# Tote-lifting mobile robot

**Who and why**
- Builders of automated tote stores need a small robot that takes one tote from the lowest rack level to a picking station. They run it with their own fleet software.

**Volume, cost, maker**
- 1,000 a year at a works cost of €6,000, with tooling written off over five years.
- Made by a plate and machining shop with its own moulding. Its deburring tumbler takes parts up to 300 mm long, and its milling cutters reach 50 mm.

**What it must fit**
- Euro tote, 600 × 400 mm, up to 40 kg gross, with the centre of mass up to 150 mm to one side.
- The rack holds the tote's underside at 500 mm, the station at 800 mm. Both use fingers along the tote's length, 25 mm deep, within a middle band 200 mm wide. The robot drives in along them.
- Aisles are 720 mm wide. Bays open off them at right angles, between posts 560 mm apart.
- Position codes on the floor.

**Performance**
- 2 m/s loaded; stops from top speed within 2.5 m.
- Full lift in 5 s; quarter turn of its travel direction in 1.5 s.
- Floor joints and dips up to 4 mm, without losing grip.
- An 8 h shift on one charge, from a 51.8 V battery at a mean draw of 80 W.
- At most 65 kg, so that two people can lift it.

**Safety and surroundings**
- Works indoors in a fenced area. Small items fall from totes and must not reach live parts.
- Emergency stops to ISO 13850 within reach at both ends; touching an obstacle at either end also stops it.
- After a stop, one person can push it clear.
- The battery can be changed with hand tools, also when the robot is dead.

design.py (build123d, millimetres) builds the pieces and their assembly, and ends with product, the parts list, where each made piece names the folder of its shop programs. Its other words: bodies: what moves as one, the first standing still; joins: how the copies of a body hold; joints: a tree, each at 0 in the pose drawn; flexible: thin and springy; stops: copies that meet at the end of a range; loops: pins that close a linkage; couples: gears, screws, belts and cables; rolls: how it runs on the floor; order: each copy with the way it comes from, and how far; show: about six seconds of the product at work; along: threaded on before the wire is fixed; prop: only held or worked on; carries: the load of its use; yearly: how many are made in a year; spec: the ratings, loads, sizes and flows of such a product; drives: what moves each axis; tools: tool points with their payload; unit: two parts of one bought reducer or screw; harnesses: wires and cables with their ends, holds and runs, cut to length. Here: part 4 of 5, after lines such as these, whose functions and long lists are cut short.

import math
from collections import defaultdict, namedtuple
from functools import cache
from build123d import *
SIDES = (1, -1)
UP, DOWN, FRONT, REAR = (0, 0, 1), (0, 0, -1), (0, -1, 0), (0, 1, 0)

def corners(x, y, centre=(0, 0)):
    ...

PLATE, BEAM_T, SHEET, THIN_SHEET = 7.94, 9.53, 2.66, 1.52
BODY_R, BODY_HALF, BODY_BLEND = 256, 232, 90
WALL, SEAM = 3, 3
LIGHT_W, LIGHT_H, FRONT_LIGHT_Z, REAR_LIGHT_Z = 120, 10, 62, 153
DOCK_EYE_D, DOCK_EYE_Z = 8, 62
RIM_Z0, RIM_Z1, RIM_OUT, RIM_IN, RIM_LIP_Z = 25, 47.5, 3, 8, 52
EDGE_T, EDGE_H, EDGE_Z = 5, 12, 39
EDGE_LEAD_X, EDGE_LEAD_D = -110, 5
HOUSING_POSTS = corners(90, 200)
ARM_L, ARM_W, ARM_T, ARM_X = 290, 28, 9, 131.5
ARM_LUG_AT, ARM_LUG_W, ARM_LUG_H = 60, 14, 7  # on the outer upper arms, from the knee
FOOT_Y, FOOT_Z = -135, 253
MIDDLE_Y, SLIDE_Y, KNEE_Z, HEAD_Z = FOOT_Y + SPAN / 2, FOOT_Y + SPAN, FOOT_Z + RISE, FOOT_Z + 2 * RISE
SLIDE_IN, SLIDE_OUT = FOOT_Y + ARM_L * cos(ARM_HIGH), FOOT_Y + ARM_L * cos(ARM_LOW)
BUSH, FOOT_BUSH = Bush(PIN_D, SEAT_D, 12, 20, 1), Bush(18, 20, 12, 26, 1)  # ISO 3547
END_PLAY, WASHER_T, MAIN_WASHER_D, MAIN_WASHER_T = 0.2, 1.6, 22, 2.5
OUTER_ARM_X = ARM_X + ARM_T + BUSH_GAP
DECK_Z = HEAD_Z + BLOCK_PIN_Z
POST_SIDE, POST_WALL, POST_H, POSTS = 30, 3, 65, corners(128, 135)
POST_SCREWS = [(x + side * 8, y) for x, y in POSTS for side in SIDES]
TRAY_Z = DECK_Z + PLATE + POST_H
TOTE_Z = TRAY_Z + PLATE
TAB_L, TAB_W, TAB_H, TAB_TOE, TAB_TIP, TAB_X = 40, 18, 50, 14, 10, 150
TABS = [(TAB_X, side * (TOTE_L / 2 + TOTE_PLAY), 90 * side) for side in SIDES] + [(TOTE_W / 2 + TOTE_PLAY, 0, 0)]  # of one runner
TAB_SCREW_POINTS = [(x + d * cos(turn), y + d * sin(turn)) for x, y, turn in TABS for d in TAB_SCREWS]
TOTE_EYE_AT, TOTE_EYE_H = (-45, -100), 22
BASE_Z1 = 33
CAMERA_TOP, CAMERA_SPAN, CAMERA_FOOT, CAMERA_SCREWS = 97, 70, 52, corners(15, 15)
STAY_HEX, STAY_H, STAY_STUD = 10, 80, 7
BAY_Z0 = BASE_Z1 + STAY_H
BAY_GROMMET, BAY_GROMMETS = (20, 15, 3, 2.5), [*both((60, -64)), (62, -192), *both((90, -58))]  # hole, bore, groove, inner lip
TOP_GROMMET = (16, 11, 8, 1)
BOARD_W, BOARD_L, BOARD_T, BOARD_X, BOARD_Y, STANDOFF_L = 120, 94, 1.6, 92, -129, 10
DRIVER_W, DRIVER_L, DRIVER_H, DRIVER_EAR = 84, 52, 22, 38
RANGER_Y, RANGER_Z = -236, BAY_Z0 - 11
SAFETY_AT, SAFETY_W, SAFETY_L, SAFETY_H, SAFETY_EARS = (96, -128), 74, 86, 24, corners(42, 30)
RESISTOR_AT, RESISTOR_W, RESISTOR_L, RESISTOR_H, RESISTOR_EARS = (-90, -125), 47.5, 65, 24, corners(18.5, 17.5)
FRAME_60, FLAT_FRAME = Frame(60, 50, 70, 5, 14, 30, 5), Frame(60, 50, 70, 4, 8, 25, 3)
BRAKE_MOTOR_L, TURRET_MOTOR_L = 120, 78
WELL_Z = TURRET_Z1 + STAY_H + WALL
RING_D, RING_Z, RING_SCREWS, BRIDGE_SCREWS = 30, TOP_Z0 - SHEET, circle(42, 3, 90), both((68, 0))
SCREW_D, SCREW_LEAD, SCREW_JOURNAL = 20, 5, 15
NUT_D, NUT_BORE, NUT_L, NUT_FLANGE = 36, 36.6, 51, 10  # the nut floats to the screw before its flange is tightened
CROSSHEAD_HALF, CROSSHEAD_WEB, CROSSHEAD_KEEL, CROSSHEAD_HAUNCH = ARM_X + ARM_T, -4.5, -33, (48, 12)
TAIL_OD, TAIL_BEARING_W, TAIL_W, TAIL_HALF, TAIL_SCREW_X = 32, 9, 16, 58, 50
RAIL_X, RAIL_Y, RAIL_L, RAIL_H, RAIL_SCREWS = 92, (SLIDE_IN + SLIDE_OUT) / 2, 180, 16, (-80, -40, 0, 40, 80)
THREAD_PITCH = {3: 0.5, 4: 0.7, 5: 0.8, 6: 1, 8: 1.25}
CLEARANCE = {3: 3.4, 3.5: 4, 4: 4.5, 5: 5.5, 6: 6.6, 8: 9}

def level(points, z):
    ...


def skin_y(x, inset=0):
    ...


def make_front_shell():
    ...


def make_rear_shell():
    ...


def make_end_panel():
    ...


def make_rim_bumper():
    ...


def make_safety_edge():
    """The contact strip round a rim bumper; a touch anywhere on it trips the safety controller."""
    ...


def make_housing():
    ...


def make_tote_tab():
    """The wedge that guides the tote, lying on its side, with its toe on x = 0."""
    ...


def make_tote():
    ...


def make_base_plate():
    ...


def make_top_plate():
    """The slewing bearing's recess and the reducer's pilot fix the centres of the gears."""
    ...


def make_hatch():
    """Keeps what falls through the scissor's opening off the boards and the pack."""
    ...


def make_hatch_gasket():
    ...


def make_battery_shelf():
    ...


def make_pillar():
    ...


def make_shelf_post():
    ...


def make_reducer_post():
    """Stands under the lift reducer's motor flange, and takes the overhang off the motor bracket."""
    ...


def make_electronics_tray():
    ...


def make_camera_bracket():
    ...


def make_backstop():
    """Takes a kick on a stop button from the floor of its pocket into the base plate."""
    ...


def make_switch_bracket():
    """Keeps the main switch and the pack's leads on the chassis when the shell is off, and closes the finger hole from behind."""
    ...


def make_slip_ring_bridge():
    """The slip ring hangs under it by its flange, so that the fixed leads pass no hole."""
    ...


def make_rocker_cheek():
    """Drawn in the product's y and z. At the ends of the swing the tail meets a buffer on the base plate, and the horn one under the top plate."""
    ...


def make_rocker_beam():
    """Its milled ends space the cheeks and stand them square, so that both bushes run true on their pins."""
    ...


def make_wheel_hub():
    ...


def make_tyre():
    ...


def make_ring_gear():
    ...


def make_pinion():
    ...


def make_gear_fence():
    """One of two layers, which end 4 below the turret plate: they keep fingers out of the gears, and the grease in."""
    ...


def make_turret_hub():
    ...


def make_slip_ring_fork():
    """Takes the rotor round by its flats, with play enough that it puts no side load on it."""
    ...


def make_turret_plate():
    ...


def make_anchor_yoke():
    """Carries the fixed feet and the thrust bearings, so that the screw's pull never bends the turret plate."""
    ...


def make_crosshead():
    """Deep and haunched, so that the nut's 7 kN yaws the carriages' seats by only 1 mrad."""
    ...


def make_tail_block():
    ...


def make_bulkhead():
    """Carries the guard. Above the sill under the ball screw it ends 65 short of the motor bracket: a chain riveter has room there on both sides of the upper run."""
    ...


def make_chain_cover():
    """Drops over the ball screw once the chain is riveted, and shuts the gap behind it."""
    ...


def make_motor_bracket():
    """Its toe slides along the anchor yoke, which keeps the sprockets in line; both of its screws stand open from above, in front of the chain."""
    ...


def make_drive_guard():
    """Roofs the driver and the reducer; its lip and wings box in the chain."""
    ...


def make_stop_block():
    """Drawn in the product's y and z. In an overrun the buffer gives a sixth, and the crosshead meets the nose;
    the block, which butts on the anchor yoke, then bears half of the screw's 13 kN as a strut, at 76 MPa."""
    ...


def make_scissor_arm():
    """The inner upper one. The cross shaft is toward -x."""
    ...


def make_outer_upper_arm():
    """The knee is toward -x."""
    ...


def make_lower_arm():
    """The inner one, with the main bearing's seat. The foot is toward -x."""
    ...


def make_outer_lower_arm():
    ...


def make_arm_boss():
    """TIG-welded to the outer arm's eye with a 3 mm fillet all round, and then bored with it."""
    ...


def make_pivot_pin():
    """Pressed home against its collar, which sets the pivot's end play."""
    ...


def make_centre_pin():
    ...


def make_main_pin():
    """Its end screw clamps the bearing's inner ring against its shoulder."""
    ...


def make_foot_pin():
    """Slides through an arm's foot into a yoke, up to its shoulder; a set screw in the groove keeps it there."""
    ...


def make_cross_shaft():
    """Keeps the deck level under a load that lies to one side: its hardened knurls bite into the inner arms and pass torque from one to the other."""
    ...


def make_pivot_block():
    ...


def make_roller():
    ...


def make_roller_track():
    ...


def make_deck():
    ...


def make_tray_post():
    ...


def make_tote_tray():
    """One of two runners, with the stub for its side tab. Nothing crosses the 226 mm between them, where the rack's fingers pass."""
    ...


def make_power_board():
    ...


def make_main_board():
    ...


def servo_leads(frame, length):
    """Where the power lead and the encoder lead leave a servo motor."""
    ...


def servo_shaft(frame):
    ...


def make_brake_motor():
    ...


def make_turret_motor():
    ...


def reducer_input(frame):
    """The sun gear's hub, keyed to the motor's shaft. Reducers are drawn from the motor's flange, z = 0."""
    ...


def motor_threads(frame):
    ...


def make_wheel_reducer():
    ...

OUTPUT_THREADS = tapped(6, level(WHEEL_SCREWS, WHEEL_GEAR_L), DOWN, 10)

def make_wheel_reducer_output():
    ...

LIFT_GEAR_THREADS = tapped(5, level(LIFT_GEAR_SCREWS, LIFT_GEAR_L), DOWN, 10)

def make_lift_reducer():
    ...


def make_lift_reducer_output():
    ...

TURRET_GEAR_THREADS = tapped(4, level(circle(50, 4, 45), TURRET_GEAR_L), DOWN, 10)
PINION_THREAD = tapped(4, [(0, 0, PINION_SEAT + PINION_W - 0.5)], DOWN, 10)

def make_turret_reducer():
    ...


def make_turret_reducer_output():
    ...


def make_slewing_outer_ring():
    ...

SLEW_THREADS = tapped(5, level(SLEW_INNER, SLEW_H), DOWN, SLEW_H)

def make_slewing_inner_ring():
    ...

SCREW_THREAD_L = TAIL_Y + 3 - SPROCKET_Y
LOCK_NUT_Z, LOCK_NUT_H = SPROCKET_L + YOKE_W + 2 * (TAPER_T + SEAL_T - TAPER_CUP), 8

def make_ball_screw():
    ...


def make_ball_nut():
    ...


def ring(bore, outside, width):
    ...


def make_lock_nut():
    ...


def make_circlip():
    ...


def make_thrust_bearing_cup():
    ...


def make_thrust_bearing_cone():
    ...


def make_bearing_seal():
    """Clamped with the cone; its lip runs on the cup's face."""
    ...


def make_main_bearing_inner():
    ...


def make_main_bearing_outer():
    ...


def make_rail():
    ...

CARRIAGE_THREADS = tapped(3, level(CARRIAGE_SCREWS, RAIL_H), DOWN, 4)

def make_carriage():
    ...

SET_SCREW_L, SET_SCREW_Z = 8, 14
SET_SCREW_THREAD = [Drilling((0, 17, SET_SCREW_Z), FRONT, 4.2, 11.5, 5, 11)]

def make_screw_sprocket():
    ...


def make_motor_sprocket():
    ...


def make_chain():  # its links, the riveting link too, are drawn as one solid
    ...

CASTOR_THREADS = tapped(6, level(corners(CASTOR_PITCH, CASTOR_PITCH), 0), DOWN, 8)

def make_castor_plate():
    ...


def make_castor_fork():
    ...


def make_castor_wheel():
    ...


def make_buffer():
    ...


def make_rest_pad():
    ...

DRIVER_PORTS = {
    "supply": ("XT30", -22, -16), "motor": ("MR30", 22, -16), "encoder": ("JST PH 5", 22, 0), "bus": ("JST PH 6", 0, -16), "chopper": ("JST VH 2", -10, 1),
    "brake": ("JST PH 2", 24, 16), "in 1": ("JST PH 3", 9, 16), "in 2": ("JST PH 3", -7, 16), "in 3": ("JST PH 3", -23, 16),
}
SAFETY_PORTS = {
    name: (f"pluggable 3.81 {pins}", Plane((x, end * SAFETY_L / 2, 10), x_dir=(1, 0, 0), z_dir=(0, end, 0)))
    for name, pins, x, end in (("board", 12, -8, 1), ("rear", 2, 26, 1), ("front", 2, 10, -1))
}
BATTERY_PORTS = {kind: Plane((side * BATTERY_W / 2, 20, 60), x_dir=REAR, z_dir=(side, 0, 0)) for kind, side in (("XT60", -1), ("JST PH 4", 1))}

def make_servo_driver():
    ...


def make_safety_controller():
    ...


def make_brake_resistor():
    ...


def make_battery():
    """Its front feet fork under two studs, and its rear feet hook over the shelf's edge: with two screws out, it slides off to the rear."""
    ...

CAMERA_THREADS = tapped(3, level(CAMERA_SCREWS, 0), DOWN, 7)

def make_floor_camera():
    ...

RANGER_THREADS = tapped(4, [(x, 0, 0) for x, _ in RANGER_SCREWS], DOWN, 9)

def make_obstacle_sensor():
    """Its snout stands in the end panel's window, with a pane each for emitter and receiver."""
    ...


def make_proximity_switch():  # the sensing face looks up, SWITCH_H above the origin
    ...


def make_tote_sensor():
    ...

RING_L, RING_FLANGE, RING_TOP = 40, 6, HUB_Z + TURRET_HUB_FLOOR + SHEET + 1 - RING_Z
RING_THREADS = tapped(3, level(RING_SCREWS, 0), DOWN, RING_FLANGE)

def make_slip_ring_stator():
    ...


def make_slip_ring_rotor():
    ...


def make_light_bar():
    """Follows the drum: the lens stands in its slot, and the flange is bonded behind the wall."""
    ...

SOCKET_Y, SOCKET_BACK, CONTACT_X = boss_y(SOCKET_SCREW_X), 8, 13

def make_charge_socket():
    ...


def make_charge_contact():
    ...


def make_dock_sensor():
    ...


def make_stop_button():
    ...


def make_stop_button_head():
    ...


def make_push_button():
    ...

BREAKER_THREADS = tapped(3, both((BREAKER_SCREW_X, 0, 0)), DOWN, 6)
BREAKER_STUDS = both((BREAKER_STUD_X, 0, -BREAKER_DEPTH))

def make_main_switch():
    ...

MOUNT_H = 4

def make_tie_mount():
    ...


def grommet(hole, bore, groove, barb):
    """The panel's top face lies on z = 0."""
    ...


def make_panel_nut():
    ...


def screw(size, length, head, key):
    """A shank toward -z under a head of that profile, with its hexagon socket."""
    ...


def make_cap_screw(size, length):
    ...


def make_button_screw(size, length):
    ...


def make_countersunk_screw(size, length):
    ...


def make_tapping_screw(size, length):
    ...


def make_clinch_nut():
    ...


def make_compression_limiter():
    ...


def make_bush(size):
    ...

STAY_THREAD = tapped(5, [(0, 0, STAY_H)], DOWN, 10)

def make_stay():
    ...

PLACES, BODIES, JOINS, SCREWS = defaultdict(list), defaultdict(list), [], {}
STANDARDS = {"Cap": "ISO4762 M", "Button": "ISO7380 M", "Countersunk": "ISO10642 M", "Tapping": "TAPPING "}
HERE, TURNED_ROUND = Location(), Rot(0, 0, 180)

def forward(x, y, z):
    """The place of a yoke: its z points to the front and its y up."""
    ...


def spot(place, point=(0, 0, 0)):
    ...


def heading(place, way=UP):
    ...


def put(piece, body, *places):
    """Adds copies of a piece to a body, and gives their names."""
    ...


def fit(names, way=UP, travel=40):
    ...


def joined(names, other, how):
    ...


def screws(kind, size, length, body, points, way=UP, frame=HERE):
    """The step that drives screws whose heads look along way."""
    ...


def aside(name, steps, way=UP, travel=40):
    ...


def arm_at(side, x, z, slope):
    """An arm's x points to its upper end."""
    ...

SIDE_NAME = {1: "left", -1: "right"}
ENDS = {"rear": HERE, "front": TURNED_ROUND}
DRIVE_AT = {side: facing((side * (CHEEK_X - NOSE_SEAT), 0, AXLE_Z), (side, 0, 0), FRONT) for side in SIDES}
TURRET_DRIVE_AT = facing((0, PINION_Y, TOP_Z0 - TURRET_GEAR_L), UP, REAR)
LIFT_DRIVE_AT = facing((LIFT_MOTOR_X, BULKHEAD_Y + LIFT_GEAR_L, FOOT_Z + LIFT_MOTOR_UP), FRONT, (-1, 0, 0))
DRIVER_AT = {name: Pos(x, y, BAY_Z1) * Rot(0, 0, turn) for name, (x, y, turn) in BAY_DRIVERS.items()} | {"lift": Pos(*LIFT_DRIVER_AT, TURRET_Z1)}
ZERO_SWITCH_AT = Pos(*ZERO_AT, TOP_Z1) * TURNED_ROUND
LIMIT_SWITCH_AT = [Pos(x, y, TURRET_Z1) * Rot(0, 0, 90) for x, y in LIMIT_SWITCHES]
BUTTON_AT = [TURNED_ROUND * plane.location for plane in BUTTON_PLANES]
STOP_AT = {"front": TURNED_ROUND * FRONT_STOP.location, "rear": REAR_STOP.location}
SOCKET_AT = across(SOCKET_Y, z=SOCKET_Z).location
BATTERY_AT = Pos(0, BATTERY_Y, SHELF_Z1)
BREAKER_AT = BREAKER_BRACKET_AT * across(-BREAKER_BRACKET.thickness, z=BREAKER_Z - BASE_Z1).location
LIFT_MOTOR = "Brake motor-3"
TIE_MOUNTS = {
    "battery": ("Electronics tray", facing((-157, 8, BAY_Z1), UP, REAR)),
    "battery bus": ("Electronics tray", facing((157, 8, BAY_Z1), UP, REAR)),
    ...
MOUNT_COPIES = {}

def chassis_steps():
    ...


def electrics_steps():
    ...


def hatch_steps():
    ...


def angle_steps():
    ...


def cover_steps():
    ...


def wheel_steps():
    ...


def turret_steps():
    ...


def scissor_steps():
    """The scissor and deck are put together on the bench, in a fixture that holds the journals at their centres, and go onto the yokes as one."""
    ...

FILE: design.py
def tray_steps():
    runners = []
    for side, place in zip(SIDES, (HERE, TURNED_ROUND)):
        runner = [
            {"put": put("Tote tray", "deck", place * Pos(0, 0, TRAY_Z))},
            fit(put("Tote tab", "deck", *[place * Pos(x, y, TOTE_Z) * Rot(0, 0, turn) * forward(0, TAB_W / 2, 0) for x, y, turn in TABS])),
            screws("Tapping", 3.5, 19, "deck", level(TAB_SCREW_POINTS, TRAY_Z), DOWN, place),
        ]
        runners += aside(f"{SIDE_NAME[side]} runner", runner)
    return [
        fit(put("Housing", "turret", HERE), UP, 450),
        screws("Button", 5, 10, "turret", level(HOUSING_POSTS, WELL_Z)),
        fit(put("Tray post", "deck", *[Pos(x, y, DECK_Z + PLATE) for x, y in POSTS])),
        *runners,
        screws("Countersunk", 5, 80, "deck", level(POST_SCREWS, TOTE_Z)),
        fit(joined(joined(put("Tote", "deck", Pos(0, 0, TOTE_Z)), "Tote tray-1", "rests"), "Tote tray-2", "rests"), UP, 80),
    ]


ORDER = chassis_steps()
RIM_STEPS, SHELL_STEPS = cover_steps()
ORDER += RIM_STEPS + angle_steps() + electrics_steps() + SHELL_STEPS + hatch_steps() + wheel_steps() + turret_steps() + scissor_steps() + tray_steps()


# ---------------------------------------------------------------- wiring

PACK_VOLTS, RAIL_AMPS = 51.8, 1.8
BUS_NETS = ["+24V", "GND", "CANH", "CANL"]
BASE_DRIVE_NETS, LIFT_DRIVE_NETS = ([*BUS_NETS, brakes, "RUN"] for brakes in ("BASE_BRAKES", "BRAKES"))
LINK_NETS = ["+24V", "GND", "SAFE_24V", "GND", "POWER_ON", "COIL_A", "COIL_B", "RELAY1", "RELAY2", "RELAY3", "RELAY4", "MID_SENSE", "DRIVE_SENSE"]
SAFETY_NETS = ["SAFE_24V", "GND", "BRAKES", "COIL_A", "COIL_B", "RUN", "PULSE_A", "STOP_A", "PULSE_B", "STOP_B", "RESET", "RELEASE"]
FRONT_STOP_NETS, REAR_STOP_NETS = ["PULSE_A", "LOOP_A", "PULSE_B", "LOOP_B"], ["LOOP_A", "STOP_A", "LOOP_B", "STOP_B"]
PANEL_NETS = ["+24V", "FRONT_LIGHT", "POWER_ON", "GND", "SAFE_24V", "RESET", "SAFE_24V", "RELEASE"]
REAR_NETS = ["+24V", "REAR_LIGHT", "+24V", "GND", "DOCK"]
SUPPLY_SIZE, SMALL_SIZE, SIGNAL_SIZE = "AWG16 silicone", "AWG18 silicone", "AWG24"
ENCODER = [(net, f"AWG26 {colour}", 0.1) for net, colour in (("+5V", "red"), ("0V", "black"), ("DATA+", "blue"), ("DATA-", "white"))]
BRAKE = [(net, f"{SIGNAL_SIZE} white", 0.3) for net in ("BRAKE+", "BRAKE-")]
DRIVER_COPY = {name: f"Servo driver-{k}" for k, name in enumerate(DRIVER_AT, 1)}

# The free length of each stretch, from the harness's first end on
FREE_LENGTHS = {
    "Rear edge": [80, 130, 155, 90, 35], "Front edge": [60], "Battery": [65, 120, 138, 28, 115, 55], "Right supply": [145], "Left supply": [140, 100], "Turret supply": [105],
    "Link": [160], "Safety": [205], "Brake resistor": [215], "Right bus": [120, 115], "Camera bus": [155], "Battery bus": [135, 155], "Left bus": [100],
    "Turret bus": [60], "Obstacle sensor": [125], "Ring supply": [150], "Ring bus": [110], "Turret motor": [125, 70, 85], "Turret encoder": [80, 140],
    "Turret zero": [105], "Left motor": [130, 85, 110], "Left encoder": [200], "Right motor": [130, 50, 85], "Right encoder": [170],
    "Rear loom": [95, 145, 225], "Stop loom": [110, 145, 245], "Charge loom": [170, 145, 230], "Front panel": [205, 115, 130, 115, 128],
    "Rear shell": [100, 145, 140], "Front stop": [170, 120, 135], "Rear stop": [160, 100, 100, 130], "Charge": [130, 95, 170],
    "Lift supply": [70, 120, 120], "Lift motor": [58, 80, 80, 75], "Lift encoder": [95, 165], "High switch": [48], "Low switch": [55, 118, 78],
    "Tote sensor": [58, 150, 90, 165, 146, 140, 60],
}


def coloured(nets, colours, amps=(), size=SIGNAL_SIZE):
    """Cores beyond those whose amps are given carry signals."""
    return [(net, f"{size} {colour}", current) for net, colour, current in zip(nets, colours.split(), [*amps, *[0.05] * len(nets)])]


def bus(nets=BUS_NETS):
    return coloured(nets, "red black yellow green orange blue", (0.2, 0.5, 0.05, 0.05, 0.3))


def supply(net, size, amps):
    return [("GND", f"{size} black", amps), (net, f"{size} red", amps)]


def phases(size, amps):
    return [(net, f"{size} {colour}", amps) for net, colour in zip("UVW", ("brown", "black", "grey"))]


def sensor(signal):
    return [(net, f"AWG26 flex {colour}", 0.03) for net, colour in (("+24V", "brown"), ("GND", "blue"), (signal, "black"))]


def header(board, number):
    return {"board": f"{board} board-1", "ref": f"J{number}", "keyed": "labelled"}


def port(driver, name):
    (kind, x, y), place = DRIVER_PORTS[name], DRIVER_AT[driver]
    return {"on": DRIVER_COPY[driver], "by": kind, "at": spot(place, (x, y, DRIVER_H)), "out": UP, "row": heading(place, (1, 0, 0)), "keyed": "labelled"}


def battery_port(kind):
    mouth = BATTERY_AT * BATTERY_PORTS[kind].location
    return {"on": "Battery-1", "by": kind, "at": spot(mouth), "out": heading(mouth), "row": REAR}


def safety_port(name):
    kind, plane = SAFETY_PORTS[name]
    mouth = Pos(*SAFETY_AT, BASE_Z1) * plane.location
    return {"on": "Safety controller-1", "by": kind, "at": spot(mouth), "out": heading(mouth), "row": (1, 0, 0), "keyed": "labelled", "fitted_in_place": True}


def lead(copy, place, point, out, by="lead", **more):
    return {"on": copy, "by": by, "at": spot(place, point), "out": heading(place, out), **more}


def tags(copy, place, point, pitch):
    return lead(copy, place, point, DOWN, "solder", row=heading(place, (1, 0, 0)), pitch=pitch)


def tie(copy, at, along):
    return {"tie": copy, "at": at, "along": along}


def mount(name, bundle):
    place = TIE_MOUNTS[name][1]
    return tie(MOUNT_COPIES[name], spot(place, (0, 0, MOUNT_H + bundle / 2)), heading(place, (1, 0, 0)))


def wires(cores, a, b, first=1):
    return [[net, f"{a}.{first + k}", f"{b}.{1 + k}", size, amps] for k, (net, size, amps) in enumerate(cores)]


def harness(name, after, ends, holds, runs, cores, cover="twisted"):
    """Each run lists its ends, holds and leading points; the free lengths are filled in."""
    lengths = iter(FREE_LENGTHS[name])
    laid = [[item for stop in run[:-1] for item in ([stop, next(lengths)] if isinstance(stop, str) else [stop])] + run[-1:] for run in runs]
    return {"name": name, "after": after, "ends": ends, "holds": holds, "runs": [{"via": via, "cover": cover} for via in laid], "wires": cores}


def cable(name, after, cores, start, way, end, cover="twisted"):
    """A harness without branches; its way holds points and ties."""
    holds = {f"tie {k}": stop for k, stop in enumerate(way, 1) if isinstance(stop, dict)}
    run = ["from", *[f"tie {k}" if isinstance(stop, dict) else stop for k, stop in enumerate(way, 1)], "to"]
    return harness(name, after, {"from": start, "to": end}, holds, [run], wires(cores, "from", "to"), cover)


def brake_motor_harness(driver, after, motor, holds, way, size=SUPPLY_SIZE, amps=10):
    """Phases and brake leave the motor together, and part at the hold named fork."""
    ends = {"motor": motor, "phases": port(driver, "motor"), "brake": port(driver, "brake")}
    cores = wires(phases(size, amps), "motor", "phases") + wires(BRAKE, "motor", "brake", 4)
    return harness(f"{driver.title()} motor", after, ends, holds, [["motor", *way, "fork"], ["fork", "phases"], ["fork", "brake"]], cores)


def battery_harness(after):
    """The plus lead passes the main switch on its way from the pack's plug to the power board."""
    size, amps = "AWG12 silicone", 27
    load, line = (lead("Main switch-1", BREAKER_AT, stud, REAR, "ring M5", row=heading(BREAKER_AT, DOWN)) for stud in BREAKER_STUDS)
    ends = {"board": header("Power", 1), "pack": battery_port("XT60"), "line": line, "load": load}
    holds = {"plate": mount("battery plug", 9.4), "tray": mount("battery", 9.4), "fork": {"at": (-143, 123, 138), "along": (1, 0, 0)}}
    runs = [["board", "plate", (-142, -36, 146), "tray", (-160, 70, 140), (-160, 108, 140), "fork", "pack"], ["tray", (-168, 70, 126), "load"], ["line", "fork"]]
    cores = [["GND", "board.1", "pack.1", f"{size} black", amps], ["PACK_48V", "board.2", "load.1", f"{size} red", amps], ["CELLS_48V", "line.1", "pack.2", f"{size} red", amps]]
    return harness("Battery", after, ends, holds, runs, cores)


def bay_harnesses():
    bay, top, ring = "@electronics", "@top", Pos(0, 0, RING_Z - RING_L + 11)
    power, encoder = (lead("Turret motor-1", TURRET_DRIVE_AT, p, (1, 0, 0)) for p in servo_leads(FLAT_FRAME, TURRET_MOTOR_L))
    ring_power, ring_bus = (lead("Slip ring stator-1", ring * Rot(0, 0, turn), (0, -RING_D / 2, 0), FRONT) for turn in (-35, 50))
    resistor = lead("Brake resistor-1", Pos(*RESISTOR_AT, BASE_Z1), (0, RESISTOR_L / 2, RESISTOR_H / 2), REAR)
    rear_edge, front_edge = (lead(f"Safety edge-{k}", place, (EDGE_LEAD_X, skin_y(EDGE_LEAD_X, -RIM_OUT), EDGE_Z), FRONT) for k, place in enumerate(ENDS.values(), 1))
    edge, drive_bus = coloured(["EDGE+", "EDGE-"], "brown blue"), bus(BASE_DRIVE_NETS)
    found = [
        cable("Rear edge", "@rear bumper", edge, rear_edge, [mount(f"edge {k}", 2.8) for k in range(1, 5)], safety_port("rear")),
        cable("Front edge", "@front bumper", edge, front_edge, [], safety_port("front")),
        battery_harness(top),
        cable("Right supply", bay, supply("RIGHT_48V", SUPPLY_SIZE, 8.5), header("Power", 2), [(-62, -84, 156), (-112, -36, 158)], port("right", "supply")),
        cable("Left supply", bay, supply("LEFT_48V", SUPPLY_SIZE, 8.5), header("Power", 3), [(-32, -92, 165), (-22, -46, 134), mount("left supply", 6), (62, -26, 156)], port("left", "supply")),
        cable("Turret supply", bay, supply("TURRET_48V", SMALL_SIZE, 2.2), header("Power", 5), [(-15, -190, 162)], port("turret", "supply")),
        cable("Link", bay, coloured(LINK_NETS, "red black red black white brown orange yellow green blue violet grey pink", [RAIL_AMPS] * 4 + [0.01, 0.15, 0.15], "AWG22"), header("Power", 7), [(-48, -168, 160), (-10, -156, 172), (26, -140, 170)], header("Main", 1)),
        cable("Safety", bay, coloured(SAFETY_NETS, "red black orange brown violet blue white grey yellow green pink white", (1.6, 0.1, 1.2, 0.15, 0.15)), header("Main", 13), [(90, -82, 168), (*BAY_GROMMETS[3], 140), (*BAY_GROMMETS[3], BAY_Z0), (89, -50, 62)], safety_port("board")),
        cable("Brake resistor", bay, coloured(["RIGHT_48V", "CHOPPER"], "white white", (1.5, 1.5), SMALL_SIZE), port("right", "chopper"), [(-114, -14, 168), (-94, -48, 146), (*BAY_GROMMETS[4], BAY_Z0), (-90, -62, 62)], resistor),
        cable("Right bus", bay, drive_bus, header("Main", 2), [(36, -56, 146), (14, -25, 130), mount("right bus", 4.2), (-45, -24, 140), (-88, -24, 152)], port("right", "bus")),
        cable("Camera bus", bay, bus(), header("Main", 4), [(74, -66, 146), (52, -40, 134), (20, -14, 122)], lead("Floor camera-1", HERE, (0, 0, CAMERA_TOP), UP)),
        cable("Battery bus", bay, bus(), header("Main", 5), [(104, -72, 148), (134, -40, 132), mount("battery bus", 3.6), (158, 70, 132), (140, 110, 138)], battery_port("JST PH 4")),
        cable("Left bus", bay, drive_bus, header("Main", 6), [(108, -50, 152)], port("left", "bus")),
        cable("Turret bus", bay, drive_bus, header("Main", 7), [(33, -170, 154)], port("turret", "bus")),
        cable("Obstacle sensor", bay, bus(), header("Main", 8), [(62, -181, 146), (*BAY_GROMMETS[2], BAY_Z0), (56, -218, 98)], lead("Obstacle sensor-1", HERE, (31, RANGER_Y + 4, RANGER_Z), (1, 0, 0))),
        cable("Ring supply", top, supply("LIFT_48V", SUPPLY_SIZE, 8.5), header("Power", 4), [(-50, -108, 166), (-36, -55, 154)], ring_power),
        cable("Ring bus", top, bus(LIFT_DRIVE_NETS), header("Main", 3), [(48, -48, 152)], ring_bus),
        brake_motor_harness("turret", top, power, {"fork": mount("turret motor", 6)}, [(14, -47, 100), (24, -62, 138)], SMALL_SIZE, 2.8),
        cable("Turret encoder", top, ENCODER, port("turret", "encoder"), [(-16, -140, 156), mount("turret encoder", 2.6), (-22, -60, 126), (-14, -48, 76)], encoder),
        cable("Turret zero", top, sensor("ZERO"), port("turret", "in 1"), [(-4, -176, 166), (24, -180, 176), (28, -180, 188)], lead("Proximity switch-1", ZERO_SWITCH_AT, (-6, 0, 5), (-1, 0, 0))),
    ]
    for k, side in enumerate(SIDES, 1):
        name = SIDE_NAME[side]
        power, encoder = (lead(f"Brake motor-{k}", DRIVE_AT[side], p, (1, 0, 0)) for p in servo_leads(FRAME_60, BRAKE_MOTOR_L))
        x, y = BAY_GROMMETS[k - 1]
        found += [
            brake_motor_harness(name, top, power, {"fork": mount(f"{name} motor", 6.6)}, [(x + side * 2, y, BAY_Z0)]),
            cable(f"{name.title()} encoder", bay, ENCODER, port(name, "encoder"), [(side * 80 + 10, -2, 156), (side * 58, -46, 146), (x - side * 5, y, BAY_Z0)], encoder),
        ]
    return found


def cover_harnesses():
    """Each cover's leads are tied to its wall, and folded so that it draws off far enough for a hand to unplug them."""

    def light(copy, place):
        return lead(copy, place * Rot(0, 0, 10 if copy.endswith("1") else -2), (0, BODY_R - WALL - 5, 0), FRONT)

    def loom(name, mate, start, cores, bundle, kind, at, side, ahead, behind):
        """The chassis's half, up to its inline plug behind the pack, and the plug of the cover's half."""
        title, plug = f"{name.title()} loom", {"by": kind, "at": at, "row": UP}
        way = [ahead, mount(f"{name} 1", bundle), mount(f"{name} 2", bundle), *behind]
        return cable(title, "@top", cores, start, way, plug | {"out": (side, 0, 0), "mates": f"{mate}.plug"}), plug | {"out": (-side, 0, 0), "mates": f"{title}.to"}

    front, rear = coloured(PANEL_NETS, "red violet white black red blue red orange", [0.1] * 6 + [0.9] * 2), coloured(REAR_NETS, "red violet brown blue black", (0.1, 0.1))
    front_stop, rear_stop = (coloured(nets, "brown orange grey yellow") for nets in (FRONT_STOP_NETS, REAR_STOP_NETS))
    charge = supply("CHARGE", SUPPLY_SIZE, 12)
    rear_loom, rear_plug = loom("rear", "Rear shell", header("Main", 10), rear, 4, "JST SM 5", (-20, 188, 160), 1, (146, -84, 162), [(140, 158, 170), (90, 190, 162)])
    stop_loom, stop_plug = loom("stop", "Rear stop", header("Main", 12), rear_stop, 3.6, "JST SM 4", (0, 175, 95), 1, (160, -98, 164), [(150, 172, 146), (75, 196, 108)])
    charge_loom, charge_plug = loom("charge", "Charge", header("Power", 6), charge, 6, "XT30", (10, 178, 136), -1, (-150, -135, 170), [(-154, 155, 158), (-100, 180, 138)])
    panel_ends = {"board": header("Main", 9), "light": light("Light bar-1", TURNED_ROUND * Pos(0, 0, FRONT_LIGHT_Z))}
    panel_ends |= {name: tags(f"{name.title()} button-1", place, (0, 0, -24), 6) for name, place in zip(("power", "reset", "release"), BUTTON_AT)}
    rear_ends = {"plug": rear_plug, "light": light("Light bar-2", Pos(0, 0, REAR_LIGHT_Z)), "dock": lead("Dock sensor-1", HERE, (-7, BODY_R - 9, DOCK_EYE_Z), (-1, 0, 0))}
    stops = {end: lead(f"Stop button-{k}", place, (0, 0, -28), DOWN, "solder", pins={pin: spot(place, (*p, -28)) for pin, p in zip("1234", corners(3, 3.5))}) for k, (end, place) in enumerate(STOP_AT.items(), 1)}
    contacts = {name: lead(f"Charge contact-{k}", SOCKET_AT, (side * CONTACT_X, 0, -SOCKET_BACK - 3), DOWN, "solder") for k, name, side in zip((1, 2), ("minus", "plus"), SIDES)}
    return [
        rear_loom, stop_loom, charge_loom,
        harness("Front panel", "@front cover", panel_ends, {"wall": mount("panel cover", 4.8)},
                [["board", (90, -160, 158), (152, -160, 158), (118, -204, 170), "wall"], ["wall", (80, -226, 92), "light"],
                 ["wall", (116, -200, 104), (122, -164, 98), "power"], ["wall", (100, -204, 104), (98, -174, 98), "reset"], ["wall", (84, -220, 102), (66, -196, 96), (78, -180, 90), "release"]],
                [wire for k, end in enumerate(("light", "power", "reset", "release")) for wire in wires(front[2 * k : 2 * k + 2], "board", end, 2 * k + 1)]),
        harness("Rear shell", "@rear cover", rear_ends, {"wall": mount("rear cover", 4)},
                [["light", "wall"], ["dock", (-52, 238, 92), (-52, 232, 135), "wall"], ["wall", (-110, 212, 160), (-85, 190, 160), "plug"]],
                wires(rear[:2], "plug", "light") + wires(rear[2:], "plug", "dock", 3)),
        cable("Front stop", "@front cover", front_stop, header("Main", 11), [(108, -180, 156), (70, -222, 164), mount("front stop 1", 3.6), (-70, -234, 164), mount("front stop 2", 3.6), (-92, -204, 102), (-104, -160, 96)], stops["front"]),
        harness("Rear stop", "@rear cover", {"plug": stop_plug, "button": stops["rear"]}, {f"wall {k}": mount(f"rear stop {k}", 3.6) for k in (1, 2, 3)},
                [["plug", (-70, 182, 95), (-118, 204, 88), "wall 1", "wall 2", "wall 3", (121, 196, 108), (122, 160, 98), "button"]], wires(rear_stop, "plug", "button")),
        harness("Charge", "@rear cover", {"plug": charge_plug, **contacts}, {"wall": mount("charge cover", 6)},
                [["minus", (10, 202, 110), "wall"], ["plus", (32, 210, 112), "wall"], ["wall", (120, 206, 134), (90, 180, 136), "plug"]],
                wires(charge[:1], "plug", "minus") + wires(charge[1:], "plug", "plus", 2)),
    ]


def turret_harnesses():
    after, rotor = DRIVER_COPY["lift"], lead("Slip ring rotor-1", HERE, (0, 0, RING_Z + RING_TOP), UP)
    (x, _, power_z), (_, _, encoder_z) = servo_leads(FRAME_60, BRAKE_MOTOR_L)
    power, encoder = lead(LIFT_MOTOR, LIFT_DRIVE_AT, (x - 4, 3, power_z + 7), UP), lead(LIFT_MOTOR, LIFT_DRIVE_AT, (x - 4, -9, encoder_z), FRONT)
    high, low = (lead(f"Proximity switch-{k}", place, (-6, 0, 5), (-1, 0, 0)) for k, place in enumerate(LIMIT_SWITCH_AT, 2))
    eye, below_knee, above_knee, head = (mount(f"{stage} arm {k}", 2.8) for stage in ("lower", "upper") for k in (1, 2))
    over_lug = spot(arm_at(-1, OUTER_ARM_X, KNEE_Z, -1), (ARM_LUG_AT - ARM_L / 2, ARM_W / 2 + ARM_LUG_H + 3, ARM_T / 2))
    round_edge = spot(arm_at(-1, ARM_X, FOOT_Z, 1), (44, ARM_W / 2 + 4, -5))
    # The tote sensor's lead rolls in a loop above the stop block, beside the arm's sweep.
    loop = [(-108, -26, 266), mount("stop block", 2.8), (-124, -80, 292), (-125, -58, 320), eye]
    climb = [*loop, round_edge, below_knee, (-CROSSHEAD_HALF, SLIDE_Y + 22, KNEE_Z), above_knee, over_lug, head, (-128, -92, DECK_Z - 30), mount("deck", 2.8), (TOTE_EYE_AT[0] - 10, TOTE_EYE_AT[1], DECK_Z - 10)]
    return [
        harness("Lift supply", after, {"ring": rotor, "supply": port("lift", "supply"), "bus": port("lift", "bus")}, {"plate": mount("slip ring", 7)},
                [["ring", (-4, -18, 226), "plate"], ["plate", (-24, -64, 250), "supply"], ["plate", (-20, -65, 250), (-48, -67, 272), "bus"]],
                wires(supply("LIFT_48V", SUPPLY_SIZE, 8.5), "ring", "supply") + wires(bus(LIFT_DRIVE_NETS), "ring", "bus", 3)),
        brake_motor_harness("lift", after, power, {"case": mount("lift motor", 7), "fork": {"at": (5, -35, 282), "along": (-1, -0.5, 0)}}, ["case"]),
        cable("Lift encoder", after, ENCODER, encoder, [(46, 80, 298), mount("lift encoder", 3), (0, -36, 296)], port("lift", "encoder")),
        cable("High switch", after, sensor("HIGH"), high, [(-64, -12, 240)], port("lift", "in 1")),
        cable("Low switch", after, sensor("LOW"), low, [mount("low switch", 2.4), mount("switch lead", 2.4), (-53, -10, 230), (-74, -16, 254)], port("lift", "in 2")),
        cable("Tote sensor", "@upper right arm", sensor("TOTE"), port("lift", "in 3"), climb, lead("Tote sensor-1", HERE, (*TOTE_EYE_AT, DECK_Z + PLATE), DOWN), "sleeve"),
    ]


# Rails
#   Pack 51.8 V, 58.8 V when full, 40 A: Battery cable, through the 35 A main switch, to the power board, 30 A fuse. Charge: 12 A through a 15 A fuse and relay K3, dead until docked.
#   Drives 51.8 V, 28 A: through the DC relays K1 and K2 in series, then fuses of 15 A (each wheel, lift) and 5 A (turret).
#     What the pack refuses of any axis's braking energy goes from 63 V into the resistor on driver 2's chopper: 710 W, against 690 W at most.
#   24 V, 3.6 A of 5: converter on the power board, fed by the pack or the charging contacts, so that a flat robot wakes at the dock;
#     two rails of 1.8 A, each with its own 3 A fuse and pair of Link cores: +24V for every bus cable, SAFE_24V for safety controller, brakes and coils.
#   Brakes 24 V, 1.2 A: from the safety controller's contacts, on a core of each driver's bus cable. 3.3 V, 0.5 A: converter on the main board.
# Loads and inputs
#   Wheel motors, 10 A, 30 A peak, their brakes and encoders: drivers 1 and 2, by Left and Right motor and encoder.
#   Turret motor, 2.8 A, its brake, encoder and zero switch: driver 3, by Turret motor, encoder and zero.
#   Lift motor, 10 A, 15 A peak, its brake and encoder: driver 4, by Lift motor and encoder; it is fed through the slip ring.
#   End switches and tote sensor: inputs 1 to 3 of driver 4. Camera, obstacle sensor and pack: CAN ports of the main board.
#   Stop buttons: two pulsed channels, each through both buttons, by Front stop, Rear stop, Stop loom and Safety. Bumpers: by Front and Rear edge.
#   Either trips the safety controller until Reset: RUN falls and the drivers ramp down; 1.7 s later its contacts drop K1, K2, the precharge and all four brakes.
#   The release button trips it too, and feeds the brakes of wheels and turret, not the lift's, so that the robot can be pushed.
#   With the pack dead or switched off, a charger on the contacts feeds it. Shells, plug and fuses are reached without power or turning the turret.
#   It works in a fenced area, and reverses only to dock, at 0.1 m/s. There is no fan: drivers, motors and resistor cool into the aluminium plates.
HARNESSES = bay_harnesses() + cover_harnesses() + turret_harnesses()


def copies(piece, shape):
    return [place * shape for place in PLACES[piece]]


if __name__ == "__main__":
    assembly = Compound(children=[
        *copies("Base plate", make_base_plate()),  # Base plate
        *copies("Safety controller", make_safety_controller()),  # Safety controller
        *copies("Brake resistor", make_brake_resistor()),  # Brake resistor
        *copies("Pivot block", make_pivot_block()),  # Pivot block
        *copies("Pivot pin", make_pivot_pin()),  # Pivot pin
        *copies("Buffer", make_buffer()),  # Buffer
        *copies("Rocker cheek", make_rocker_cheek()),  # Rocker cheek
        *copies("Bush", make_bush(BUSH)),  # Bush
        *copies("Foot bush", make_bush(FOOT_BUSH)),  # Foot bush
        *copies("Main bearing outer", make_main_bearing_outer()),  # Main bearing outer
        *copies("Main bearing inner", make_main_bearing_inner()),  # Main bearing inner
        *copies("Wheel reducer", make_wheel_reducer()),  # Wheel reducer
        *copies("Wheel reducer input", reducer_input(FRAME_60)),  # Wheel reducer input
        *copies("Wheel reducer output", make_wheel_reducer_output()),  # Wheel reducer output
        *copies("Brake motor", make_brake_motor()),  # Brake motor
        *copies("Brake motor shaft", servo_shaft(FRAME_60)),  # Brake motor shaft
        *copies("Pivot washer", ring(6.4, 18, WASHER_T)),  # Pivot washer
        *copies("Main washer", ring(CLEARANCE[6], MAIN_WASHER_D, MAIN_WASHER_T)),  # Main washer
        *copies("Rocker beam", make_rocker_beam()),  # Rocker beam
        *copies("Castor plate", make_castor_plate()),  # Castor plate
        *copies("Castor fork", make_castor_fork()),  # Castor fork
        *copies("Castor wheel", make_castor_wheel()),  # Castor wheel
        *copies("Camera bracket", make_camera_bracket()),  # Camera bracket
        *copies("Floor camera", make_floor_camera()),  # Floor camera
        *copies("Shelf post", make_shelf_post()),  # Shelf post
        *copies("Pillar", make_pillar()),  # Pillar
        *copies("Battery shelf", make_battery_shelf()),  # Battery shelf
        *copies("Stay", make_stay()),  # Stay
        *copies("Battery", make_battery()),  # Battery
        *copies("Rim bumper", make_rim_bumper()),  # Rim bumper
        *copies("Safety edge", make_safety_edge()),  # Safety edge
        *copies("Compression limiter", make_compression_limiter()),  # Compression limiter
        *copies("Backstop", make_backstop()),  # Backstop
        *copies("Switch bracket", make_switch_bracket()),  # Switch bracket
        *copies("Main switch", make_main_switch()),  # Main switch
        *copies("End panel", make_end_panel()),  # End panel
        *copies("Light bar", make_light_bar()),  # Light bar
        *copies("Power button", make_push_button()),  # Power button
        *copies("Panel nut", make_panel_nut()),  # Panel nut
        *copies("Reset button", make_push_button()),  # Reset button
        *copies("Release button", make_push_button()),  # Release button
        *copies("Front shell", make_front_shell()),  # Front shell
        *copies("Tie mount", make_tie_mount()),  # Tie mount
        *copies("Rear shell", make_rear_shell()),  # Rear shell
        *copies("Dock sensor", make_dock_sensor()),  # Dock sensor
        *copies("Charge socket", make_charge_socket()),  # Charge socket
        *copies("Charge contact", make_charge_contact()),  # Charge contact
        *copies("Stop button", make_stop_button()),  # Stop button
        *copies("Stop button head", make_stop_button_head()),  # Stop button head
        *copies("Electronics tray", make_electronics_tray()),  # Electronics tray
        *copies("Standoff", ring(3, 4.2, STANDOFF_L)),  # Standoff
        *copies("Clinch nut", make_clinch_nut()),  # Clinch nut
        *copies("Tray grommet", grommet(*BAY_GROMMET)),  # Tray grommet
        *copies("Obstacle sensor", make_obstacle_sensor()),  # Obstacle sensor
        *copies("Servo driver", make_servo_driver()),  # Servo driver
        *copies("Power board", make_power_board()),  # Power board
        *copies("Main board", make_main_board()),  # Main board
        *copies("Slip ring bridge", make_slip_ring_bridge()),  # Slip ring bridge
        *copies("Slip ring stator", make_slip_ring_stator()),  # Slip ring stator
        *copies("Slip ring rotor", make_slip_ring_rotor()),  # Slip ring rotor
        *copies("Top plate", make_top_plate()),  # Top plate
        *copies("Hatch gasket", make_hatch_gasket()),  # Hatch gasket
        *copies("Hatch", make_hatch()),  # Hatch
        *copies("Plate grommet", grommet(*TOP_GROMMET)),  # Plate grommet
        *copies("Turret reducer", make_turret_reducer()),  # Turret reducer
        *copies("Turret reducer input", reducer_input(FLAT_FRAME)),  # Turret reducer input
        *copies("Turret reducer output", make_turret_reducer_output()),  # Turret reducer output
        *copies("Turret motor", make_turret_motor()),  # Turret motor
        *copies("Turret motor shaft", servo_shaft(FLAT_FRAME)),  # Turret motor shaft
        *copies("Pinion", make_pinion()),  # Pinion
        *copies("Pinion washer", ring(4.3, 16, 1)),  # Pinion washer
        *copies("Slewing outer ring", make_slewing_outer_ring()),  # Slewing outer ring
        *copies("Slewing inner ring", make_slewing_inner_ring()),  # Slewing inner ring
        *copies("Gear fence", make_gear_fence()),  # Gear fence
        *copies("Proximity switch", make_proximity_switch()),  # Proximity switch
        *copies("Wheel hub", make_wheel_hub()),  # Wheel hub
        *copies("Tyre", make_tyre()),  # Tyre
        *copies("Anchor yoke", make_anchor_yoke()),  # Anchor yoke
        *copies("Thrust bearing cup", make_thrust_bearing_cup()),  # Thrust bearing cup
        *copies("Thrust bearing cone", make_thrust_bearing_cone()),  # Thrust bearing cone
        *copies("Bearing seal", make_bearing_seal()),  # Bearing seal
        *copies("Rest pad", make_rest_pad()),  # Rest pad
        *copies("Turret plate", make_turret_plate()),  # Turret plate
        *copies("Reducer post", make_reducer_post()),  # Reducer post
        *copies("Turret hub", make_turret_hub()),  # Turret hub
        *copies("Slip ring fork", make_slip_ring_fork()),  # Slip ring fork
        *copies("Ring gear", make_ring_gear()),  # Ring gear

        *copies("Bulkhead", make_bulkhead()),  # Bulkhead
        *copies("Motor bracket", make_motor_bracket()),  # Motor bracket
        *copies("Bracket washer", ring(6.4, 12, WASHER_T)),  # Bracket washer
        *copies("Chain cover", make_chain_cover()),  # Chain cover
        *copies("Rail", make_rail()),  # Rail
        *copies("Carriage", make_carriage()),  # Carriage
        *copies("Stop block", make_stop_block()),  # Stop block
        *copies("Crosshead", make_crosshead()),  # Crosshead
        *copies("Ball nut", make_ball_nut()),  # Ball nut
        *copies("Ball screw", make_ball_screw()),  # Ball screw
        *copies("Lift reducer", make_lift_reducer()),  # Lift reducer
        *copies("Lift reducer input", reducer_input(FRAME_60)),  # Lift reducer input
        *copies("Lift reducer output", make_lift_reducer_output()),  # Lift reducer output
        *copies("Motor sprocket", make_motor_sprocket()),  # Motor sprocket
        *copies("Set screw", screw(5, SET_SCREW_L, [(2.5, 0)], 2.5)),  # Set screw
        *copies("Screw sprocket", make_screw_sprocket()),  # Screw sprocket
        *copies("Lock nut", make_lock_nut()),  # Lock nut
        *copies("Chain", make_chain()),  # Chain
        *copies("Tail block", make_tail_block()),  # Tail block
        *copies("Tail bearing inner", ring(SCREW_JOURNAL, 20.4, TAIL_BEARING_W)),  # Tail bearing inner
        *copies("Tail bearing outer", ring(20.5, TAIL_OD, TAIL_BEARING_W)),  # Tail bearing outer
        *copies("Circlip", make_circlip()),  # Circlip
        *copies("Drive guard", make_drive_guard()),  # Drive guard
        *copies("Scissor arm", make_scissor_arm()),  # Scissor arm
        *copies("Lower arm", make_lower_arm()),  # Lower arm
        *copies("Outer lower arm", make_outer_lower_arm()),  # Outer lower arm
        *copies("Arm boss", make_arm_boss()),  # Arm boss
        *copies("Outer upper arm", make_outer_upper_arm()),  # Outer upper arm
        *copies("Main pin", make_main_pin()),  # Main pin
        *copies("Foot pin", make_foot_pin()),  # Foot pin
        *copies("Centre pin", make_centre_pin()),  # Centre pin
        *copies("Cross shaft", make_cross_shaft()),  # Cross shaft
        *copies("Roller", make_roller()),  # Roller
        *copies("Deck", make_deck()),  # Deck
        *copies("Roller track", make_roller_track()),  # Roller track
        *copies("Tote sensor", make_tote_sensor()),  # Tote sensor
        *copies("Tote tray", make_tote_tray()),  # Tote tray
        *copies("Tote tab", make_tote_tab()),  # Tote tab
        *copies("Housing", make_housing()),  # Housing
        *copies("Tray post", make_tray_post()),  # Tray post
        *copies("Tote", make_tote()),  # Tote
        *copies("Button screw M3x8", make_button_screw(3, 8)),  # Button screw M3x8
        *copies("Button screw M3x20", make_button_screw(3, 20)),  # Button screw M3x20
        *copies("Button screw M4x10", make_button_screw(4, 10)),  # Button screw M4x10
        *copies("Button screw M5x10", make_button_screw(5, 10)),  # Button screw M5x10
        *copies("Button screw M5x12", make_button_screw(5, 12)),  # Button screw M5x12
        *copies("Button screw M5x16", make_button_screw(5, 16)),  # Button screw M5x16
        *copies("Button screw M6x10", make_button_screw(6, 10)),  # Button screw M6x10
        *copies("Button screw M6x20", make_button_screw(6, 20)),  # Button screw M6x20
        *copies("Button screw M8x8", make_button_screw(8, 8)),  # Button screw M8x8
        *copies("Cap screw M3x12", make_cap_screw(3, 12)),  # Cap screw M3x12
        *copies("Cap screw M4x8", make_cap_screw(4, 8)),  # Cap screw M4x8
        *copies("Cap screw M4x10", make_cap_screw(4, 10)),  # Cap screw M4x10
        *copies("Cap screw M4x16", make_cap_screw(4, 16)),  # Cap screw M4x16
        *copies("Cap screw M5x16", make_cap_screw(5, 16)),  # Cap screw M5x16
        *copies("Cap screw M5x20", make_cap_screw(5, 20)),  # Cap screw M5x20
        *copies("Cap screw M6x20", make_cap_screw(6, 20)),  # Cap screw M6x20
        *copies("Cap screw M6x35", make_cap_screw(6, 35)),  # Cap screw M6x35
        *copies("Cap screw M6x40", make_cap_screw(6, 40)),  # Cap screw M6x40
        *copies("Countersunk screw M4x16", make_countersunk_screw(4, 16)),  # Countersunk screw M4x16
        *copies("Countersunk screw M4x25", make_countersunk_screw(4, 25)),  # Countersunk screw M4x25
        *copies("Countersunk screw M5x16", make_countersunk_screw(5, 16)),  # Countersunk screw M5x16
        *copies("Countersunk screw M5x80", make_countersunk_screw(5, 80)),  # Countersunk screw M5x80
        *copies("Countersunk screw M6x16", make_countersunk_screw(6, 16)),  # Countersunk screw M6x16
        *copies("Countersunk screw M6x20", make_countersunk_screw(6, 20)),  # Countersunk screw M6x20
        *copies("Countersunk screw M8x20", make_countersunk_screw(8, 20)),  # Countersunk screw M8x20
        *copies("Tapping screw 3.5x13", make_tapping_screw(3.5, 13)),  # Tapping screw 3.5x13
        *copies("Tapping screw 3.5x19", make_tapping_screw(3.5, 19)),  # Tapping screw 3.5x19
    ])

AL, SHEET_AL, BLACK, ORANGE = "aluminium 6061-T6", "aluminium 5052-H32", "#1b1b1e paint", "#ee5a1c plastic"
MADE = {
    "Front shell": ("PC-ABS", ORANGE), "Rear shell": ("PC-ABS", ORANGE), "End panel": ("PC", "#22242a plastic"), "Housing": ("PC-ABS", "#26272c plastic"),
    "Rim bumper": ("rubber EPDM", "black rubber"), "Tyre": ("TPU", "black rubber"), "Tote tab": ("acetal (POM)", "black plastic"),
    "Base plate": (AL, BLACK), "Top plate": (AL, BLACK), "Battery shelf": (AL, "aluminium"), "Pillar": (AL, "aluminium"), "Shelf post": (AL, "aluminium"),
    "Electronics tray": (SHEET_AL, "aluminium"), "Camera bracket": (SHEET_AL, "aluminium"), "Slip ring bridge": (SHEET_AL, "aluminium"), "Drive guard": (SHEET_AL, "#34353a paint"),
    "Rocker cheek": (AL, BLACK), "Rocker beam": (AL, "aluminium"), "Wheel hub": (AL, "aluminium"),
    "Ring gear": ("steel C45", "blackened steel"), "Pinion": ("steel C45", "blackened steel"), "Turret hub": (AL, "aluminium"), "Turret plate": (AL, BLACK),
    "Anchor yoke": (AL, BLACK), "Crosshead": (AL, BLACK), "Tail block": (AL, BLACK), "Bulkhead": (AL, BLACK), "Stop block": (AL, BLACK),
    "Scissor arm": ("structural steel S355", BLACK), "Cross shaft": ("steel C45", "blackened steel"), "Pivot pin": ("steel C45", "blackened steel"), "Centre pin": ("steel C45", "nickel"), "Roller": ("steel C45", "nickel"),
    "Pivot block": (AL, BLACK), "Roller track": (AL, "#1b1b1e anodised"), "Deck": (AL, BLACK), "Tray post": ("aluminium 6063-T6", BLACK), "Tote tray": (AL, BLACK),
    "Power board": ("FR4", "green plastic"), "Main board": ("FR4", "green plastic"), "Gear fence": (AL, BLACK), "Reducer post": (AL, "aluminium"),
    "Lower arm": ("structural steel S355", BLACK), "Main pin": ("steel C45", "nickel"), "Foot pin": ("steel C45", "blackened steel"),
    "Hatch": (SHEET_AL, BLACK), "Hatch gasket": ("foam", "black rubber"), "Slip ring fork": (SHEET_AL, "aluminium"),
    "Outer lower arm": ("structural steel S355", BLACK), "Arm boss": ("structural steel S355", BLACK), "Motor bracket": (AL, BLACK), "Chain cover": (SHEET_AL, BLACK),
    "Backstop": (SHEET_AL, "aluminium"), "Switch bracket": (SHEET_AL, BLACK), "Outer upper arm": ("structural steel S355", BLACK),
}


def unit(name, material, finish, grams, holes=(), threads=()):
    inside = [{"male": False, "d": h.tap, "pitch": THREAD_PITCH[h.tap], "from": h.at, "to": tuple(Vector(h.at) + Vector(h.along) * h.tap_depth)} for h in holes]
    return {"bought": name, "material": material, "finish": finish, "grams": grams, "threads": [*inside, *threads]}


def thread(male, d, pitch, z0, z1):
    return {"male": male, "d": d, "pitch": pitch, "from": [0, 0, z0], "to": [0, 0, z1]}


def hinge(name, on, at, axis=(1, 0, 0), **more):
    return {"name": name, "type": "hinge", "on": on, "moves": name, "at": list(at), "axis": list(axis), **more}


WHEEL_RATIO, TURRET_RATIO, LIFT_RATIO = 10, 20, 5
BRAKE_SERVO = "servo motor 60 frame 48 V 400 W, 1.27 N m, 3000 rpm, with absolute encoder and 24 V power-off brake"
TURRET_SERVO = "flat servo motor 60 frame 48 V 100 W, 0.32 N m, 3000 rpm, with absolute encoder and 24 V power-off brake"
WHEEL_GEAR = f"planetary wheel reducer {WHEEL_RATIO}:1, sealed output flange on taper roller bearings"
LIFT_GEAR, TURRET_GEAR = f"planetary reducer size 60, {LIFT_RATIO}:1", f"planetary reducer size 40, {TURRET_RATIO}:1, with adapter for a 60 frame"
SLEWING = "bolted crossed roller bearing 55 x 120 x 15, static 29.5 kN"
BALL_SCREW = "ball screw and nut 20 x 5, 15.2 kN, ends machined to order, with key"
GUIDE = f"profile rail and carriage miniature 15, cut to {RAIL_L} long, 4.61 kN"
THRUST = "taper roller bearing 30202, 15 x 35 x 11.75"
MAIN_BEARING = "maintenance-free spherical plain bearing GE 17, 17 x 30 x 14, PTFE fabric, sealed, 30 kN dynamic"
CASTOR = "twin-wheel swivel castor for guided vehicles, 50 polyurethane, 120 kg"
SLIP_RING = "capsule slip ring 30 mm, 2 x 15 A and 6 x 2 A"
CHARGE, STOP = "charging socket, two poles, 60 V 20 A", "emergency stop button 16 mm, low 30 mm head, latching, twist to release, 2 NC, 24 V 2 A"

# Wheels: 1.27 N m x 10 x 0.9 at 300 rpm, 2.36 m/s. Turret: 0.32 N m x 20 x 4 x 0.85.
# Lift: 1.27 N m x 5 x 20 / 15 x 0.83 on a 5 mm lead gives 8.8 kN at 37 mm/s; 125 mm at the crosshead lifts 400 mm in 4 s.
LIFT_RANGE = [SLIDE_IN - SLIDE_Y, SLIDE_OUT - SLIDE_Y]
PAYLOAD = 40

product = {
    "name": "Tote-lifting mobile robot",
    "yearly": 1000,
    "pieces": {
        **{name: {"folder": name.lower().replace(" ", "_"), "material": material, "finish": finish} for name, (material, finish) in MADE.items()},
        **{name: {"bought": f"{STANDARDS[kind]}{size}x{length}", "finish": "zinc steel" if kind == "Button" else "blackened steel"} for name, (kind, size, length) in SCREWS.items()},
        "Set screw": {"bought": "ISO4026 M5x8"},
        "Standoff": {"bought": "STANDOFF M3x10"},
        "Clinch nut": {"bought": "CLINCH M4"},
        "Tail bearing inner": {"bought": "BEARING 6002"},
        "Tail bearing outer": {"bought": "BEARING 6002"},
        "Stay": unit("hexagon spacer M5 x 80, male-female, 10 across flats", "steel", "zinc steel", 54, STAY_THREAD, [thread(True, 5, 0.8, 0, -STAY_STUD)]),
        "Tie mount": unit("self-adhesive cable tie mount 16 x 7.5", "PA6", "black plastic", 0.25),
        "Tray grommet": unit("rubber grommet for a 20 mm hole, 20 x 15, 3 mm panel", "rubber", "black rubber", 2),
        "Plate grommet": unit("rubber grommet for a 16 mm hole, 16 x 11, 8 mm panel", "rubber", "black rubber", 2),
        "Compression limiter": unit("flanged compression limiter for M4, 6 x 3.3, flange 12", "steel", "zinc steel", 1),
        "Pivot washer": unit("large washer ISO 7093 M6", "steel", "zinc steel", 3),
        "Pinion washer": unit("shaft end washer 4.3 x 16 x 1", "steel", "zinc steel", 1.5),
        "Circlip": {**unit("external circlip DIN 471 15 x 1", "spring steel", "blackened steel", 1), "flexible": True},
        "Lock nut": unit("self-locking bearing nut M15 x 1", "steel", "blackened steel", 15, threads=[thread(False, SCREW_JOURNAL, 1, 0, LOCK_NUT_H)]),
        "Panel nut": unit("panel nut M16 x 1", "brass", "nickel", 3, threads=[thread(False, 16, 1, 0, 3)]),
        **{
            name: unit(f"flanged composite bush {size.bore} x {size.seat} x {size.length}, flange {size.flange_d}", "mild steel strip with sintered bronze and PTFE lining", "tin-plated steel", grams)
            for name, size, grams in (("Bush", BUSH, 5), ("Foot bush", FOOT_BUSH, 7.3))
        },
        "Main bearing outer": unit(MAIN_BEARING, "bearing steel 100Cr6", "ground steel", 19),
        "Main bearing inner": unit(MAIN_BEARING, "bearing steel 100Cr6", "ground steel", 22),
        "Main washer": unit("shaft end washer 6.6 x 22 x 2.5", "steel", "blackened steel", 7),
        "Bracket washer": unit("washer ISO 7089 M6", "steel", "zinc steel", 1),
        "Bearing seal": unit("sheet steel sealing ring for a 30202 bearing", "steel", "zinc steel", 2),
        "Buffer": unit("stop buffer 15 x 15 with one M4 stud, urethane rubber 90 Shore A", "rubber", "black rubber", 6, threads=[thread(True, 4, 0.7, 0, -7)]),
        "Rest pad": unit("self-adhesive pad 50 x 25 x 3, urethane rubber 90 Shore A", "rubber", "black rubber", 5),
        "Brake motor": unit(BRAKE_SERVO, "aluminium", BLACK, 1300),
        "Brake motor shaft": unit(BRAKE_SERVO, "steel", "steel", 320),
        "Wheel reducer": unit(WHEEL_GEAR, "steel", "grey steel", 1200, motor_threads(FRAME_60)),
        "Wheel reducer input": unit(WHEEL_GEAR, "steel", "steel", 100),
        "Wheel reducer output": unit(WHEEL_GEAR, "steel", "steel", 550, OUTPUT_THREADS),
        "Lift reducer": unit(LIFT_GEAR, "steel", "grey steel", 700, motor_threads(FRAME_60) + LIFT_GEAR_THREADS),
        "Lift reducer input": unit(LIFT_GEAR, "steel", "steel", 100),
        "Lift reducer output": unit(LIFT_GEAR, "steel", "steel", 200),
        "Turret motor": unit(TURRET_SERVO, "aluminium", BLACK, 650),
        "Turret motor shaft": unit(TURRET_SERVO, "steel", "steel", 140),
        "Turret reducer": unit(TURRET_GEAR, "steel", "grey steel", 420, motor_threads(FLAT_FRAME) + TURRET_GEAR_THREADS),
        "Turret reducer input": unit(TURRET_GEAR, "steel", "steel", 30),
        "Turret reducer output": unit(TURRET_GEAR, "steel", "steel", 80, PINION_THREAD),
        "Slewing outer ring": unit(SLEWING, "bearing steel", "ground steel", 631),
        "Slewing inner ring": unit(SLEWING, "bearing steel", "ground steel", 369, SLEW_THREADS),
        "Ball screw": unit(BALL_SCREW, "bearing steel", "bright steel", 828, threads=[thread(True, SCREW_D, SCREW_LEAD, -SCREW_THREAD_L, 0), thread(True, SCREW_JOURNAL, 1, LOCK_NUT_Z - 2, LOCK_NUT_Z + LOCK_NUT_H + 2)]),
        "Ball nut": unit(BALL_SCREW, "bearing steel", "grey steel", 338, threads=[thread(False, SCREW_D, SCREW_LEAD, -NUT_FLANGE, NUT_L - NUT_FLANGE)]),
        "Thrust bearing cup": unit(THRUST, "bearing steel 100Cr6", "ground steel", 16),
        "Thrust bearing cone": unit(THRUST, "bearing steel 100Cr6", "ground steel", 34),
        "Rail": unit(GUIDE, "bearing steel", "ground steel", 191),
        "Carriage": unit(GUIDE, "bearing steel", "ground steel", 59, CARRIAGE_THREADS),
        "Screw sprocket": unit("sprocket 06B-1, 20 teeth, bore 15, keyway 5", "steel", "blackened steel", 330),
        "Motor sprocket": unit("sprocket 06B-1, 15 teeth, bore 14, keyway 5", "steel", "blackened steel", 165, SET_SCREW_THREAD),
        "Chain": unit("self-lubricating roller chain 06B-1, 36 links, closed with a riveting link", "steel", "grey steel", 140),
        "Castor plate": unit(CASTOR, "steel", "zinc steel", 260, CASTOR_THREADS),
        "Castor fork": unit(CASTOR, "steel", "zinc steel", 150),
        "Castor wheel": unit(CASTOR, "polyurethane", "dark grey plastic", 60),
        "Battery": unit("lithium-ion battery pack 51.8 V 15 Ah, 40 A, 14S3P of 21700 cells, in an aluminium case, with protection board and thermistor", "aluminium", "#2c4f8a paint", 5100),
        "Main switch": unit("rocker circuit breaker and isolator, one pole, 80 V DC 35 A, M5 studs with nuts", "PA6-GF30", "black plastic", 70, BREAKER_THREADS),
        "Servo driver": unit("servo driver 24 to 70 V, 12 A, 30 A peak, CANopen, with quick-stop input, chopper and separately fed brake output", "aluminium", "#3a3d44 paint", 160),
        "Safety controller": unit("safety controller 24 V 2 W, latching, for a two-channel stop and two 8k2 edges, with force-guided instant and delayed contacts 3 A", "PA6", "yellow plastic", 210),
        "Safety edge": unit("self-adhesive safety contact edge 5 x 12, 8k2 end resistor, 24 V 10 mA", "TPE", "dark grey rubber", 35),
        "Brake resistor": unit("aluminium-housed braking resistor 5.6 ohm 100 W, with leads", "aluminium", "aluminium", 115),
        "Slip ring stator": unit(SLIP_RING, "aluminium", "aluminium", 90, RING_THREADS),
        "Slip ring rotor": unit(SLIP_RING, "aluminium", "black plastic", 30),
        "Floor camera": unit("floor code camera with ring light, 24 V 3 W, CANopen", "aluminium", BLACK, 170, CAMERA_THREADS),
        "Obstacle sensor": unit("solid-state lidar obstacle sensor, 24 V 3 W, CANopen", "aluminium", BLACK, 70, RANGER_THREADS),
        "Proximity switch": unit("all-metal inductive proximity switch 24 V, 4 mm on steel and aluminium", "PBT", "yellow plastic", 10),
        "Tote sensor": unit("diffuse photoelectric sensor 24 V", "PBT", "black plastic", 15),
        "Dock sensor": unit("infrared docking receiver 24 V", "PC", "light grey plastic", 4),
        "Light bar": unit("LED light bar 24 V 2 W, self-adhesive", "PC", "white plastic", 15),
        "Charge socket": unit(CHARGE, "PA6-GF30", "black plastic", 40),
        "Charge contact": unit(CHARGE, "copper", "copper", 6),
        "Stop button": unit(STOP, "PA6", "yellow plastic", 10, threads=[thread(True, 16, 1, -9.5, -0.5)]),
        "Stop button head": unit(STOP, "PA6", "red plastic", 6),
        "Power button": unit("panel push button 16 mm, latching, 24 V 3 A", "stainless steel", "stainless steel", 14, threads=[thread(True, 16, 1, -12, -0.5)]),
        "Reset button": unit("panel push button 16 mm, momentary, 24 V 3 A", "stainless steel", "stainless steel", 14, threads=[thread(True, 16, 1, -12, -0.5)]),
        "Release button": unit("panel push button 16 mm, latching, 24 V 3 A", "stainless steel", "stainless steel", 14, threads=[thread(True, 16, 1, -12, -0.5)]),
        "Tote": {**unit("Euro tote 600 x 400", "PP", "#2340b4 plastic", 2600), "prop": True},
    },
    "bodies": BODIES,
    "joins": JOINS,
